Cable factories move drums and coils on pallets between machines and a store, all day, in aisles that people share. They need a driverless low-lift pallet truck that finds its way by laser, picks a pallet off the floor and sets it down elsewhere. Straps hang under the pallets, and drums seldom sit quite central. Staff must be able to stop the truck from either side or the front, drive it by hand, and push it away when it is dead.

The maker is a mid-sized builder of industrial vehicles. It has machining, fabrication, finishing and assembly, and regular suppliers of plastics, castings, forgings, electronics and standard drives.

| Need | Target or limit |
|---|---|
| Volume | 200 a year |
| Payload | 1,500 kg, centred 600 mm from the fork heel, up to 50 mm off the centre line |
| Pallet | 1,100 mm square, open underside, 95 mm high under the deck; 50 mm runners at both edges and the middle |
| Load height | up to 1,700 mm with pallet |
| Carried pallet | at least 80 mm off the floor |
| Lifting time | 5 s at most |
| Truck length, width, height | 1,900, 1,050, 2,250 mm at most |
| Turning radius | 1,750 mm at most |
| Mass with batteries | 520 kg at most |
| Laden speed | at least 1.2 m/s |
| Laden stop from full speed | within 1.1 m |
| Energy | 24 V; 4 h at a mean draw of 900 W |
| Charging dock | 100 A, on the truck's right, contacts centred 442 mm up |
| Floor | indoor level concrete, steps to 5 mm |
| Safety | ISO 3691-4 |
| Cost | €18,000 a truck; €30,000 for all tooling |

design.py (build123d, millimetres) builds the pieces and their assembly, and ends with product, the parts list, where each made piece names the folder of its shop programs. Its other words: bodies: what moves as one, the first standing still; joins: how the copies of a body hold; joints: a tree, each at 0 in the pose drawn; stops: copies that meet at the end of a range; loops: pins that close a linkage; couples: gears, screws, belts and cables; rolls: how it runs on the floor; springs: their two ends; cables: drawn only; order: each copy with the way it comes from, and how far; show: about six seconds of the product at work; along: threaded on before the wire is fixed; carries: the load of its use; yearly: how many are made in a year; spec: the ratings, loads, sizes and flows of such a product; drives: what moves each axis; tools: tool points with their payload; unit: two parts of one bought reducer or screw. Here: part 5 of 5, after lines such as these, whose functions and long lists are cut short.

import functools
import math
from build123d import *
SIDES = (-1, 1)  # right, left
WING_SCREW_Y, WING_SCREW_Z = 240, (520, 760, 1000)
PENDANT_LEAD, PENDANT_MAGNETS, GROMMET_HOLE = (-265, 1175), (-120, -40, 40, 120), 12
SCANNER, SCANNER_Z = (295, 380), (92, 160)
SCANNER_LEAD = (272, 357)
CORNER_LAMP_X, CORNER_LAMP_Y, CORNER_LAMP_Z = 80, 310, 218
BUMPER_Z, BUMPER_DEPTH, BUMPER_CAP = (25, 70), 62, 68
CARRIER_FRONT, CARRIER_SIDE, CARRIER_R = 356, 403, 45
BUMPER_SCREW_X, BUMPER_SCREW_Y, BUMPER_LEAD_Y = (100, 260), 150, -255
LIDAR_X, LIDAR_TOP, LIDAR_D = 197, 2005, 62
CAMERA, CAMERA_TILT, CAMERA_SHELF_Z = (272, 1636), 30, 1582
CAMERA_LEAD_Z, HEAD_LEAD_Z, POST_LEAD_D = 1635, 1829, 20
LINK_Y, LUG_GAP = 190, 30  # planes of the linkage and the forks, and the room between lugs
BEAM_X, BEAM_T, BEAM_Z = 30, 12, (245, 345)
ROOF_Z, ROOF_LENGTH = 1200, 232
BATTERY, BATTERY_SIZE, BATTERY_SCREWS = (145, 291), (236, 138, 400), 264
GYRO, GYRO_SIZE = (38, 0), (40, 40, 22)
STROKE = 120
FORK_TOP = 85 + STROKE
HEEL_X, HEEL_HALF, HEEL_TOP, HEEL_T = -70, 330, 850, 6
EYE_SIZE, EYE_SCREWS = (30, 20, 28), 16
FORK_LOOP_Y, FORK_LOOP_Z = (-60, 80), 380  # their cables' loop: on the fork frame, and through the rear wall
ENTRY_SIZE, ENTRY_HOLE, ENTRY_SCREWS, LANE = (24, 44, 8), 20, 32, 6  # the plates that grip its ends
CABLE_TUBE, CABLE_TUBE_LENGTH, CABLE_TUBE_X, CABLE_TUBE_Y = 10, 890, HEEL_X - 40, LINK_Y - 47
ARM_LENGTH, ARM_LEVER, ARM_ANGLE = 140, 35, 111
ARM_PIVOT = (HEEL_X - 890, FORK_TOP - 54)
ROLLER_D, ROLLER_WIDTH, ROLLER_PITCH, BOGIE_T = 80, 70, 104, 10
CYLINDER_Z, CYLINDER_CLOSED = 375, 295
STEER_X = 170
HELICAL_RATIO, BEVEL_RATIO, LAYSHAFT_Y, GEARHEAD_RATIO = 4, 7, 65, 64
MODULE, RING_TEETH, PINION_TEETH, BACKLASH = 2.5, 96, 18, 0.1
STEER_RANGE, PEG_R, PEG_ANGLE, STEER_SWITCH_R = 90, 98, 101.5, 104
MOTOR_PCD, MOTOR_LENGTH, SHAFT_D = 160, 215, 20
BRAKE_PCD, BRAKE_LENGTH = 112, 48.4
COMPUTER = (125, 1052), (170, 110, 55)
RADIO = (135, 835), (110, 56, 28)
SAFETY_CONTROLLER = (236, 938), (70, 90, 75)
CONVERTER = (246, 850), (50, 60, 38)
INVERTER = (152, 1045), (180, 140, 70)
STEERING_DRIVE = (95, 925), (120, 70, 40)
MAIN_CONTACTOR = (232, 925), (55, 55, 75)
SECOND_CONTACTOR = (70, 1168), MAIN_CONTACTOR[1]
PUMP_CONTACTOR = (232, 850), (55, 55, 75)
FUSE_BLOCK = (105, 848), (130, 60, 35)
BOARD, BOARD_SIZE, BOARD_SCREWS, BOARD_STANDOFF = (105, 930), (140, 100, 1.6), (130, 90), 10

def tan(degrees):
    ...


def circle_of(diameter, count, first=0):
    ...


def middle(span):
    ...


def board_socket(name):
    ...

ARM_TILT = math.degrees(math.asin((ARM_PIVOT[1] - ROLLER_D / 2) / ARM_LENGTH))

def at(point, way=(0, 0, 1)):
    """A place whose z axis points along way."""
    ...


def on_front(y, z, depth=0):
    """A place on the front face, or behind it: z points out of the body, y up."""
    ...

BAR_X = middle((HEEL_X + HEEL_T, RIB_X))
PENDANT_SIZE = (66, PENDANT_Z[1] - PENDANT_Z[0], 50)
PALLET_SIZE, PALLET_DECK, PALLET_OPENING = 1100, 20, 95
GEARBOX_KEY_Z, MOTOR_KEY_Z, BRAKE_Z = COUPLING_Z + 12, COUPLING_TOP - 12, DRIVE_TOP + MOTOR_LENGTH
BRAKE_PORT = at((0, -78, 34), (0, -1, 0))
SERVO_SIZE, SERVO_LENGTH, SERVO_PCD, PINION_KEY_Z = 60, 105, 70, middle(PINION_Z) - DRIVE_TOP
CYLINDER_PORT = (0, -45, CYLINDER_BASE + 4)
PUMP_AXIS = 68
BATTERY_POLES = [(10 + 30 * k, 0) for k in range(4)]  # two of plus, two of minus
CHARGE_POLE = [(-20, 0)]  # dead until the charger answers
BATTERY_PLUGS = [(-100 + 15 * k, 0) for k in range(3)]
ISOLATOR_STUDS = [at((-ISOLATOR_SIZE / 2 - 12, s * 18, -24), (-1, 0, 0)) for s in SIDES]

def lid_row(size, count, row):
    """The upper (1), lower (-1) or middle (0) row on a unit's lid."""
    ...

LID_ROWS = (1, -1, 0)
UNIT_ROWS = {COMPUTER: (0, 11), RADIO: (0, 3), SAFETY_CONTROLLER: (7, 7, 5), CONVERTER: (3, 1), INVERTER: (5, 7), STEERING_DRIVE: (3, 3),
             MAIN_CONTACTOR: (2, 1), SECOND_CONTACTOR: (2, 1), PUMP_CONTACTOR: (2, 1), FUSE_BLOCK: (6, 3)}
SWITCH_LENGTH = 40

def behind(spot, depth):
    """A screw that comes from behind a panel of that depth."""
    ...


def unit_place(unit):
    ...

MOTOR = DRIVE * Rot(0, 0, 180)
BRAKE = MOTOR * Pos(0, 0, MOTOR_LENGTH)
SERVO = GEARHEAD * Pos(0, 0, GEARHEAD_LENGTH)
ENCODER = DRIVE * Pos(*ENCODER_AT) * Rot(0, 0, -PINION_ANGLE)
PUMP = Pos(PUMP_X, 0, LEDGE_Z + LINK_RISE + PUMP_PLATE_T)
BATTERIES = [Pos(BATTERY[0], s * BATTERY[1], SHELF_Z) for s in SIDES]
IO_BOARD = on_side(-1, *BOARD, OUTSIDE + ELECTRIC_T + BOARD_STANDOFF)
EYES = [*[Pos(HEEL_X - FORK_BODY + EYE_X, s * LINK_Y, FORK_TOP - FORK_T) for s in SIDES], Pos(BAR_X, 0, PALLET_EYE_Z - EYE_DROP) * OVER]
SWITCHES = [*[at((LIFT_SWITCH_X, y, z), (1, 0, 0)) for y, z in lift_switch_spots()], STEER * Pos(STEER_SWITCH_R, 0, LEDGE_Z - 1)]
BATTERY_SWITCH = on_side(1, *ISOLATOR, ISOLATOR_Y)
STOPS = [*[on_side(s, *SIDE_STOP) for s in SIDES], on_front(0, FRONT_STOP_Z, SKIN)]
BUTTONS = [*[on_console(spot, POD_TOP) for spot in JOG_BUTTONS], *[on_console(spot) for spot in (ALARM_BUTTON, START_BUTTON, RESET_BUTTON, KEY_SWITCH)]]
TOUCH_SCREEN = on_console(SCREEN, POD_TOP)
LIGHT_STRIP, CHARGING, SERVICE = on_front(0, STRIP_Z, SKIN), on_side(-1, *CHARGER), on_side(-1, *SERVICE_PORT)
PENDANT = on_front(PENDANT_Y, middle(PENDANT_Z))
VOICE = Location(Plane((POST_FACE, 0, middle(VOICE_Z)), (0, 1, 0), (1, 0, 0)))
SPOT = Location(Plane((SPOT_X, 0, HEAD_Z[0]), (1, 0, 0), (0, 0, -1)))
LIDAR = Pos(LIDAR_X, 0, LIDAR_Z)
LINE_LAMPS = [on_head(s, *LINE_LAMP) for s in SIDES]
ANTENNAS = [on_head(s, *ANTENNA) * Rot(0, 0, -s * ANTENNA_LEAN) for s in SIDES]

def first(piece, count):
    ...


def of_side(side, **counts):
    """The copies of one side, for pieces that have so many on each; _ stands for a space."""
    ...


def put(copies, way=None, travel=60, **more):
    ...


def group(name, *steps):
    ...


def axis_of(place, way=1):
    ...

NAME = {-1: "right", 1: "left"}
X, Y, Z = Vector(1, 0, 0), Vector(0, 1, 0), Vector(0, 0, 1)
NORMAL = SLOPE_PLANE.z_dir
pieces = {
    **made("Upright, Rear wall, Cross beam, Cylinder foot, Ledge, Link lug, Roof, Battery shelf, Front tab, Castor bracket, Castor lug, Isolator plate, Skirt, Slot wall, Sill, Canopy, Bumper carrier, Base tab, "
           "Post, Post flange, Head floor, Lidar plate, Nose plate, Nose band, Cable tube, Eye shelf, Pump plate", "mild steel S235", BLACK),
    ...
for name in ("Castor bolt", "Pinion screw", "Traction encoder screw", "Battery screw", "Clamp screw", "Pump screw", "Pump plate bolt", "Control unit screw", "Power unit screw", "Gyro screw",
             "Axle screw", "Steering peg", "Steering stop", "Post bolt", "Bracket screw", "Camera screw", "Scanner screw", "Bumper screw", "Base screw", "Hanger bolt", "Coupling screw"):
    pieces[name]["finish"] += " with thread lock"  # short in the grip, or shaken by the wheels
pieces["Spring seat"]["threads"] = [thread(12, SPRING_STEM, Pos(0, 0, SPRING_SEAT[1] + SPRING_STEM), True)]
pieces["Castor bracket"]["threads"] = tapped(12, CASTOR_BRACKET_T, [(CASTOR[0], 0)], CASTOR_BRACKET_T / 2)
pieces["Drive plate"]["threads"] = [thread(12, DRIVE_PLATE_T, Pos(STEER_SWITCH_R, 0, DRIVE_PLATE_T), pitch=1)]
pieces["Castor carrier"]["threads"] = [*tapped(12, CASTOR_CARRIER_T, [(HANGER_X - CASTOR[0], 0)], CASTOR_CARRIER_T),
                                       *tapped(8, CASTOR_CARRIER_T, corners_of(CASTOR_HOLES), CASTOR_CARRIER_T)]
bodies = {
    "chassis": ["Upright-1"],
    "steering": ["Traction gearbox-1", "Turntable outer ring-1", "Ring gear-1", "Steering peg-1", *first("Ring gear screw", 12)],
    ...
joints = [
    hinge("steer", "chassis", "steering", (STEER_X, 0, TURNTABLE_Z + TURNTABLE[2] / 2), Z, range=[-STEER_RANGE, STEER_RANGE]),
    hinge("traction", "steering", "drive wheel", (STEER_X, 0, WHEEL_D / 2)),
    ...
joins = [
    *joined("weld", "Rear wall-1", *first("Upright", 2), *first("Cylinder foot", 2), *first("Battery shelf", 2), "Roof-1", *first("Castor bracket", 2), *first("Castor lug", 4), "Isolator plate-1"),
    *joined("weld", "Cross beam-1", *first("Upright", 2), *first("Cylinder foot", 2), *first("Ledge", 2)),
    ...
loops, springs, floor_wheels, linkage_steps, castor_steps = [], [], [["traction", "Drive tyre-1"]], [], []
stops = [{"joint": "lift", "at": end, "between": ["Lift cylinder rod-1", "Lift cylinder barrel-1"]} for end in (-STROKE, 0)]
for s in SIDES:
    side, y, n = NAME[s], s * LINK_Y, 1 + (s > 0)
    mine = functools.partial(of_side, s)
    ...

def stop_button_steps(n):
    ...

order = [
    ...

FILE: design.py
    group("front panel", put("Front panel-1"), put("Light strip-1", X, 10), put("Grommet-1", axis_of(on_front(*PENDANT_LEAD)), 10), put(first("Strip screw", 2), -X, 10), *stop_button_steps(3)),
    group("right cover", put("Right cover-1"), put(of_side(-1, Clinch_nut=4), X, 8), *stop_button_steps(1), put(["Charging block-1", *first("Charging bar", 2), *first("Charging pad", 2)], -Y, 20),
          put("Service port-1", -Y, 25), put([*first("Charging screw", 4), *first("Port screw", 2)], Y, 10)),
    group("left cover", put("Left cover-1"), put(of_side(1, Clinch_nut=4), X, 8), *stop_button_steps(2)),
    put("@front panel", X), put("@right cover", -Y, 300), put("@left cover", Y, 300), put(first("Cover screw", 8), -X, 15),
    *[put(of_side(s, Front_screw=3), axis_of(on_front(s * WING_SCREW_Y, 0)), 15) for s in SIDES],
    group("console", put("Console-1"), put(["Touch screen-1", "Screen glass-1"], NORMAL, 40), put(first("Screen screw", 4), NORMAL, 15), put(first("Screen nut", 4), -NORMAL, 10),
          put([*first("Jog button", 3), "Alarm button-1", "Start button-1", "Reset button-1"], NORMAL, 40), put(["Key switch-1", "Switch key-1"], NORMAL, 40), put(first("Button nut", 7), -NORMAL, 40)),
    put("@console", NORMAL, 130), put(first("Console screw", 4), NORMAL, 15), put("Top cap-1", Z), put(first("Cap screw", 4), Z, 15),
    group("pendant", put(["Pendant-1", "Pendant boot-1", "Pendant stop-1", *first("Pendant button", 4)]), put(first("Pendant magnet", 4), axis_of(PENDANT, -1), 10)),
    put("@pendant", X, 20),
    put("Pallet-1", -X, 1250),
]  # weldments are reamed and coated before anything goes into them, and the harness is laid before the covers

# ---------------------------------------------------------------- the harness
#
# Rails
#   Battery, 24 V, 250 A peak: two packs in parallel, each with its own fuse. The lockable isolator makes all that follows dead.
#   Charging, 100 A: side contacts to the right pack's switched pole, which is dead until the charger answers on the signal contacts.
#   Drive rail, 24 V: isolator, two main contactors in series, fuse block; 150 A to the traction inverter, 80 A to the pump contactor, 30 A to the steering drive.
#   Key rail, 10 A: isolator, fuse block, key switch. It keeps the logic of both drives alive, and precharges the drive rail through the inverter
#   before the contactors close.
#   Control rail, 24 V, 6 A: key switch, DC converter; it feeds computer, safety controller and I/O board.
#   Lift rail, 24 V, 2 A: the safety controller's two relay contacts in series. It is the only supply of the lowering valve and the pump contactor's coil.
# Loads and their drivers
#   Traction motor: inverter, three 25 mm2 leads. Its encoder, its temperature sensor and its brake (1 A): inverter.
#   Steering motor with its encoder: steering drive, one hybrid cable. Absolute encoder and centre switch: steering drive.
#   Pump motor, 60 A: pump contactor, 16 mm2. Pump contactor coil and lowering valve: I/O board, from the lift rail.
#   Valve, pump contactor and lift rail have a plug each that fits no other socket, so that no swapped lead bypasses the stop circuit.
#   Lamps and voice unit: I/O board outputs. Pallet eye, lift switches, jog, alarm and start buttons: I/O board inputs.
#   Lidar, camera, screen, wireless client, inertial sensor and service port: computer, supply and data in one cable each.
# Safety controller
#   It reads stop buttons, pendant, safety edge, scanners, fork tip eyes, reset, the key's mode, both encoders and both contactors' mirror contacts.
#   Speed and steering angle switch the scanners' fields. Forks first, and in manual, it allows 0.3 m/s; manual locks out automatic travel.
#   A trip opens the lift rail at once, so that the valve closes. The inverter brakes on a ramp of 1.7 m/s2 (laden, its torque gives 1.2 at full speed);
#   then both contactors drop and the spring brake closes. Fields and delay are set for 1.1 m/s2: 0.9 m from 1.4 m/s. The truck travels with its forks raised.
#   The brake follows the lift's pressure: 0.97 kN at the tyre when empty, which leaves the rollers on the floor, and 3.4 kN under 1500 kg.
# Leads to the covers have a plug and 400 mm of slack
# Ties hold the cables to the frame every 150 mm, and lugs and plugs end them; neither is drawn


def run(d, corners):
    """Points and directions along straight runs, with bends of 3.5 diameters."""
    legs = [(b - a).normalized() for a, b in zip(corners, corners[1:])]
    marks = [(corners[0], legs[0])]
    for corner, before, after in zip(corners[1:], legs, legs[1:]):
        reach = 3.5 * d * tan(before.get_angle(after) / 2)
        if reach > 0.5:
            marks += [(corner - before * reach, before), (corner + after * reach, after)]
    marks.append((corners[-1], legs[-1]))
    return [mark for mark, last in zip(marks, [None] + marks) if not last or (mark[0] - last[0]).length > 0.5]


def way_of(start, end, way):
    """The corners between two terminals: x40 runs along x to 40, a bare x to where the far terminal has it,
    and a number at either end so far straight out of that terminal."""
    moves = way.split()
    out, back = (float(moves.pop(k)) if moves[k].isdigit() else 0 for k in (0, -1))
    corners, last = [start.position, (start * Pos(0, 0, out)).position], (end * Pos(0, 0, back)).position
    for move in moves:
        spot, k = list(corners[-1]), "xyz".index(move[0])
        spot[k] = float(move[1:]) if move[1:] else list(last)[k]
        corners.append(Vector(spot))
    corners += [last, end.position]
    return [a for a, b in zip(corners, corners[1:] + [None]) if b is None or (a - b).length > 0.1]


def marked(body, marks):
    return [[body, [round(v, 2) for v in spot], [round(v, 3) for v in heading]] for spot, heading in marks]


def lead(d, colour, start, end, way, last_on="chassis"):
    marks = run(d, way_of(start, end, way))
    return {"d": d, "finish": f"{colour} rubber", "through": marked("chassis", marks[:-1]) + marked(last_on, marks[-1:])}


def fork_lead(lane, start, way, end, onward):
    """Up the heel plate, over in a free loop that takes the stroke, and in through the rear wall."""
    fork_y, wall_y = FORK_LOOP_Y[0] + LANE * lane, FORK_LOOP_Y[1] - LANE * lane
    rising, falling = at((BAR_X, fork_y, FORK_LOOP_Z + STROKE / 2 - 10 * lane), -Z), at((-20, wall_y, FORK_LOOP_Z + 15), -Z)
    return {"d": 4, "finish": "black rubber", "through": marked("fork frame", run(4, way_of(start, rising, way))) + marked("chassis", run(4, way_of(falling, end, onward)))}


def upper(unit, k, row=1):
    return unit_place(unit) * Pos(*lid_row(unit[1], UNIT_ROWS[unit][LID_ROWS.index(row)], row)[k], unit[1][2] + 10)


def lower(unit, k=0):
    return upper(unit, k, -1)


def board(name):
    return IO_BOARD * Pos(*board_socket(name), BOARD_SIZE[2])


def pole(side, k, row=BATTERY_POLES):
    return BATTERIES[side > 0] * Pos(*row[k], BATTERY_SIZE[2] + 14)


def back_of(place, depth, beside=0):
    return place * behind((0, beside), depth)


def key_contact(k):
    return BUTTONS[6] * behind(circle_of(12, 4, 45)[k], 36)


def charger(x):
    return CHARGING * at((x, 23, -11), Y)


def motor_stud(k):
    return MOTOR * Pos(22 * k, 86, MOTOR_LENGTH - 10)


def pump_stud(side):
    return PUMP * Pos(side * 18, 135, PUMP_AXIS + 68)


cables = [
    # battery and drive rail
    lead(9, "red", charger(5), pole(-1, 0, CHARGE_POLE), "z755 y"),
    lead(9, "black", charger(30), pole(-1, 2), "z660 x z785 y"),
    lead(11, "red", pole(-1, 1), pole(1, 1), "z790 x270 z710 y z790 x"),
    lead(11, "black", pole(-1, 3), pole(1, 3), "z770 y"),
    lead(11, "red", pole(1, 0), BATTERY_SWITCH * ISOLATOR_STUDS[1], "z775 y375 x260 z1195 y260 x180 z y"),
    lead(11, "red", BATTERY_SWITCH * ISOLATOR_STUDS[0], upper(MAIN_CONTACTOR, 0), "x165 y260 z1160 y375 x z"),
    lead(11, "red", upper(MAIN_CONTACTOR, 1), upper(SECOND_CONTACTOR, 0), "y375 z1095 x z"),
    lead(11, "black", pole(1, 2), upper(FUSE_BLOCK, 1), "z760 y380 x55 z x"),
    lead(11, "red", upper(SECOND_CONTACTOR, 1), upper(FUSE_BLOCK, 3), "y345 z1065 x175 z985 x z"),
    lead(11, "red", upper(FUSE_BLOCK, 5), upper(INVERTER, 4), "y380 z995 x160 z x"),
    lead(11, "black", upper(FUSE_BLOCK, 4), upper(INVERTER, 3), "y365 z1000 x195 z x"),
    lead(9, "red", upper(FUSE_BLOCK, 0), upper(PUMP_CONTACTOR, 0), "y340 z795 x z"),
    lead(9, "red", upper(PUMP_CONTACTOR, 1), pump_stud(1), "y345 x290 z1140 x y"),
    lead(9, "black", upper(FUSE_BLOCK, 2), pump_stud(-1), "y300 z985 x250 z1150 x y"),
    lead(8, "black", lower(FUSE_BLOCK, 0), lower(STEERING_DRIVE, 2), "y315 z x"),
    # drives
    lead(11, "orange", upper(INVERTER, 0), motor_stud(-1), "y360 z1160 y30 x310 z665 x y"),
    lead(11, "orange", upper(INVERTER, 1), motor_stud(0), "y350 z1000 x270 y240 z725 y x"),
    lead(11, "orange", upper(INVERTER, 2), motor_stud(1), "y340 z1160 y195 x15 y z600 x"),
    lead(4, "grey", lower(INVERTER, 0) * Pos(6, 0, 0), MOTOR * at((-35, 86, MOTOR_LENGTH - 40), -X), "y320 z980 x260 z750 y z"),  # the winding's temperature sensor, on the encoder's plug
    lead(5, "green", lower(INVERTER, 0), at((STEER_X, 29, BRAKE_Z + BRAKE_LENGTH + 15), Y), "y320 x300 z725 x260 y50 z x"),
    lead(5, "black", lower(INVERTER, 1), at((STEER_X + 64, 0, BRAKE_Z + 32), X), "y330 x255 z765 y z"),
    lead(8, "orange", lower(STEERING_DRIVE, 0), SERVO * Pos(0, 0, SERVO_LENGTH), "y305 x205 z755 y195 z585 x300 y x"),
    lead(5, "green", lower(STEERING_DRIVE, 1), ENCODER * Pos(0, 0, 56), "y290 x130 z960 x280 z720 y x"),
    lead(4, "black", upper(STEERING_DRIVE, 0), SWITCHES[2] * Pos(0, 0, SWITCH_LENGTH + 8), "y305 z975 x z700 y"),
    lead(13, "black", PUMP * at((-78, 0, 40), -X), at(Vector(BEAM_X, 0, CYLINDER_Z) + Vector(CYLINDER_PORT), -Y), "92 y z 95", "cylinder"),  # no cable but the hydraulic hose, DN6, G1/4
    lead(8, "black", PUMP * at((72, 0, 40), X), BRAKE * BRAKE_PORT, "x310 z810 x y110 z"),  # the brake's hose, DN3, G1/8
    # key rail, control rail and buses
    lead(5, "red", upper(MAIN_CONTACTOR, 0) * at((0, 7, -3), Y), lower(FUSE_BLOCK, 1), "z965 y355 x z"),
    lead(6, "black", lower(FUSE_BLOCK, 2), key_contact(0), "y370 z1210 y x z 27"),
    lead(5, "black", key_contact(1), lower(INVERTER, 5), "18 x y320 z"),
    lead(5, "black", lower(INVERTER, 6), upper(STEERING_DRIVE, 2), "y320 x20 z x"),
    lead(6, "black", key_contact(2), lower(CONVERTER), "27 z1165 y185 x85 y-300 z x"),
    lead(6, "black", upper(CONVERTER, 0), board("supply"), "y-290 z820 x z"),
    lead(5, "black", upper(CONVERTER, 1), lower(COMPUTER, 10), "y-305 z900 x285 z x"),
    lead(5, "black", upper(CONVERTER, 2), lower(SAFETY_CONTROLLER, 5), "y-325 x300 z x"),
    lead(5, "purple", pole(1, 1, BATTERY_PLUGS), pole(-1, 1, BATTERY_PLUGS), "z765 y225 x205 y-225 x y"),
    lead(5, "purple", pole(-1, 0, BATTERY_PLUGS), lower(COMPUTER, 0), "z750 y-365 z"),
    lead(4, "grey", charger(-35), pole(-1, 2, BATTERY_PLUGS), "z575 x45 z760 x y"),
    lead(5, "purple", lower(COMPUTER, 7), board("bus"), "y-305 z985 x195 z x"),
    lead(5, "purple", lower(COMPUTER, 6), lower(INVERTER, 3), "y-305 z1135 y335 x105 z x"),
    lead(5, "purple", lower(INVERTER, 4), upper(STEERING_DRIVE, 1), "y320 z1045 x165 z x"),
    lead(5, "green", lower(COMPUTER, 9), upper(SAFETY_CONTROLLER, 0), "y-310 z x150 y-345 x"),
    lead(5, "green", lower(COMPUTER, 2), lower(RADIO, 0), "y-335 z985 x15 z x"),
    lead(5, "green", lower(COMPUTER, 1), SERVICE * at((0, 11.5, -12), Y), "y-325 z715 x y"),
    lead(5, "green", lower(COMPUTER, 8), back_of(TOUCH_SCREEN, 32), "y-330 x z1065 y 15"),
    lead(4, "purple", lower(COMPUTER, 3), Pos(GYRO[0], -GYRO_SIZE[1] / 4, ROOF_Z + GYRO_SIZE[2] + 10), "y-300 z1250 x y"),
    # up the post
    lead(6, "green", back_of(LIDAR * Pos(-15, 0, 0), 0), lower(COMPUTER, 5), "120 z1780 x110 z1220 x175 z1150 y-320 z x"),
    lead(6, "green", at((CAMERA[0] - 27, 0, CAMERA_LEAD_Z), -X), lower(COMPUTER, 4), "95 x120 z1235 x190 z1165 y-315 x z"),
    lead(3, "black", back_of(ANTENNAS[0], 10), lower(RADIO, 1), "68 x182 z1770 x130 z1160 x170 y-305 x z"),
    lead(3, "black", back_of(ANTENNAS[1], 10), lower(RADIO, 2), "68 x182 z1765 y-20 x135 z1135 y-300 z990 y-270 x z"),
    lead(4, "black", back_of(LINE_LAMPS[0], 0), board("right line"), "60 y-10 x115 z1150 x145 y-310 z x"),
    lead(4, "black", back_of(LINE_LAMPS[1], 0), board("left line"), "60 y10 x115 z1150 x150 y-300 z x"),
    lead(4, "black", back_of(SPOT, 14), board("spot"), "14 x194 z1785 y-45 x120 y-15 z1155 x150 y-310 z y-260 x"),
    lead(4, "black", back_of(VOICE, 0), board("voice"), "46 x150 y-35 z1160 y-295 x z935 y-250 z"),
    # stop circuit
    lead(5, "yellow", back_of(STOPS[0], 47, 5), upper(SAFETY_CONTROLLER, 1), "y-335 x z"),
    lead(5, "yellow", back_of(STOPS[1], 47, 5), upper(SAFETY_CONTROLLER, 2), "y230 x190 z1150 y-325 x z"),
    lead(5, "yellow", back_of(STOPS[2], 47, 5), upper(SAFETY_CONTROLLER, 3), "x y-325 z"),
    lead(6, "black", PENDANT * at((0, PENDANT_SIZE[1] / 2 + 112, PENDANT_SIZE[2] / 2), Y), upper(SAFETY_CONTROLLER, 5), "38 y-265 x294 z850 y-310 z1010 y-355 z 30"),  # its loop pulls out by 400
    lead(4, "yellow", back_of(BUTTONS[5], 36), upper(SAFETY_CONTROLLER, 4), "15 x205 z1165 y-320 x z"),
    lead(5, "yellow", at((CARRIER_FRONT, BUMPER_LEAD_Y, middle(BUMPER_Z)), -X), lower(SAFETY_CONTROLLER, 4), "71 z180 y-370 z715 x y-325 z"),
    lead(6, "yellow", Pos(SCANNER_LEAD[0], -SCANNER_LEAD[1], SCANNER_Z[1]), lower(SAFETY_CONTROLLER, 3), "15 z285 y-300 x230 y-345 x295 z x"),
    lead(6, "yellow", Pos(*SCANNER_LEAD, SCANNER_Z[1]), lower(SAFETY_CONTROLLER, 2), "15 z220 x230 y230 x305 y-230 x y-375 z"),
    lead(4, "yellow", lower(SAFETY_CONTROLLER, 1), lower(MAIN_CONTACTOR), "y-330 x185 z775 x y350 z"),
    lead(4, "yellow", lower(SAFETY_CONTROLLER, 0), lower(INVERTER, 2), "y-325 x140 z1140 y315 x z"),
    lead(4, "yellow", lower(SAFETY_CONTROLLER, 6), lower(SECOND_CONTACTOR), "y-320 x300 z1220 x y320 z"),
    lead(4, "yellow", key_contact(3), upper(SAFETY_CONTROLLER, 6), "15 z1145 y-330 x z"),
    lead(5, "yellow", at((STEER_X, -29, BRAKE_Z + BRAKE_LENGTH + 15), -Y), upper(SAFETY_CONTROLLER, 2, 0), "y-65 x z735 y-355 z"),
    lead(5, "yellow", ENCODER * Pos(14, 0, 56), upper(SAFETY_CONTROLLER, 3, 0), "z745 x205 y-335 x z"),
    lead(5, "yellow", upper(SAFETY_CONTROLLER, 0, 0), board("lift supply"), "y-335 z x"),
    # I/O board
    lead(4, "black", board("valve"), PUMP * Pos(25, 0, 182), "y-290 z1015 x z1140 y"),
    lead(4, "black", board("pump"), lower(PUMP_CONTACTOR), "y-260 z770 x235 y350 x200 z x"),
    lead(4, "black", back_of(LIGHT_STRIP, 0), board("strip"), "12 x275 y-250 x200 z900 x z"),
    lead(4, "black", back_of(on_front(10 - CORNER_LAMP_Y, CORNER_LAMP_Z), 0), board("right corner"), "12 x285 y-365 z900 x y-255 z"),
    lead(4, "black", back_of(on_front(CORNER_LAMP_Y - 10, CORNER_LAMP_Z), 0), board("left corner"), "12 x280 y370 z765 x235 y-255 x195 z x"),
    lead(4, "grey", SWITCHES[0] * Pos(0, 0, SWITCH_LENGTH + 8), board("raised"), "x200 z750 y-265 x z"),
    lead(4, "grey", SWITCHES[1] * Pos(0, 0, SWITCH_LENGTH + 8), board("lowered"), "x215 z760 y-270 x z"),
    lead(4, "grey", back_of(BUTTONS[0], 36, -4), board("jog"), "15 z1155 x z"),
    lead(3, "grey", back_of(BUTTONS[0], 36, 4), back_of(BUTTONS[1], 36, -4), "14 14"),
    lead(3, "grey", back_of(BUTTONS[1], 36, 4), back_of(BUTTONS[2], 36, -4), "14 14"),
    lead(4, "grey", back_of(BUTTONS[4], 36, -4), board("buttons"), "12 z1145 y-255 z990 x z"),
    lead(3, "grey", back_of(BUTTONS[4], 36, 4), back_of(BUTTONS[3], 36, 4), "14 14"),
    fork_lead(-1, EYES[0] * at((EYE_SIZE[0] / 2, 0, -CABLE_TUBE / 2), X), f"40 y{-CABLE_TUBE_Y} x y", upper(SAFETY_CONTROLLER, 1, 0), "15 x95 y-195 x260 z715 y-355 z x"),
    fork_lead(0, EYES[2] * behind((0, 0), EYE_SIZE[2]), "20 y", board("pallet eye"), "15 x85 y-200 x200 z745 y-255 x z"),
    fork_lead(1, EYES[1] * at((EYE_SIZE[0] / 2, 0, -CABLE_TUBE / 2), X), f"40 y{CABLE_TUBE_Y} x y90 z240 y", upper(SAFETY_CONTROLLER, 4, 0), "15 x30 z740 x205 y-330 x z"),
]


def lift_to(drop, seconds):
    """The forks move while the bogies stay level on the floor."""
    tilt = math.degrees(math.asin((ARM_PIVOT[1] - drop - ROLLER_D / 2) / ARM_LENGTH))
    return {"move": {"lift": -drop, **{f"{side} bogie": round(tilt - ARM_TILT, 1) for side in NAME.values()}}, "seconds": seconds, "steady": True}

product = {
    "name": "Autonomous pallet forklift AGV",
    "yearly": 200,
    "pieces": pieces,
    "bodies": bodies,
    "joins": joins,
    "joints": joints,
    "stops": stops,
    "loops": loops,
    "springs": springs,
    "couples": [
        {"follows": "steering pinion", "drive": "steer", "ratio": -RING_TEETH / PINION_TEETH, "between": ["Steering pinion-1", "Ring gear-1"]},
        {"follows": "encoder pinion", "drive": "steer", "ratio": -RING_TEETH / PINION_TEETH, "between": ["Encoder pinion-1", "Ring gear-1"]},
        {"follows": "steering rotor", "drive": "steering pinion", "ratio": GEARHEAD_RATIO, "between": ["Steering gearhead sun-1", "Steering gearhead output-1"], "unit": True},
        # steering also turns the gearbox round the standing rotor, which the inverter makes up for
        {"follows": "layshaft", "drive": "traction", "ratio": BEVEL_RATIO, "between": ["Traction gearbox layshaft-1", "Traction gearbox output-1"], "unit": True},
        {"follows": "traction rotor", "drive": "layshaft", "ratio": -HELICAL_RATIO, "between": ["Traction gearbox input-1", "Traction gearbox layshaft-1"], "unit": True},
    ],
    "drives": [
        {"joint": "traction", "by": ["Traction motor-1", "Traction rotor-1"], "rated": 167, "peak": 400, "speed": 700, "brake": True, "with": "steer"},  # rated torque to 470 degrees a second, then a weakened field
        {"joint": "steer", "by": ["Steering motor-1", "Steering rotor-1"], "rated": 175, "peak": 260, "speed": 52, "brake": False},
        {"joint": "lift", "by": ["Lift cylinder barrel-1", "Lift cylinder rod-1"], "rated": 19000, "peak": 22600, "speed": 30, "brake": True},  # the closed check and lowering valves are its brake
    ],
    "tools": [{"on": f"Fork-{n}", "at": [HEEL_X - 600, s * LINK_Y, FORK_TOP], "payload_kg": 750} for s, n in zip(SIDES, (1, 2))],
    "carries": [{"on": first("Fork", 2), "newtons": 14700}],
    "rolls": {"along": [1, 0, 0], "wheels": floor_wheels, "driven_by": "traction"},
    "cables": cables,
    "order": order,
    "show": [
        {"light": True, "seconds": 0.3},
        {"move": {"traction": -300}, "seconds": 1.2},
        lift_to(STROKE / 4, 0.4), lift_to(STROKE / 2, 0.4), lift_to(FORK_TOP - PALLET_OPENING, 0.8),
        lift_to(STROKE / 2, 0.8), lift_to(STROKE / 4, 0.4), lift_to(0, 0.4),
        {"move": {"steer": STEER_RANGE}, "seconds": 0.8},
        {"move": {"steer": 0}, "seconds": 0.8},
        {"move": {"traction": 200}, "seconds": 1.5},
    ],
    "spec": {
        "grams": 450000,
        "size": [1690, 930, LIDAR_TOP],
        "volts": 24, "watts": 900, "run_hours": 4,
    },
}
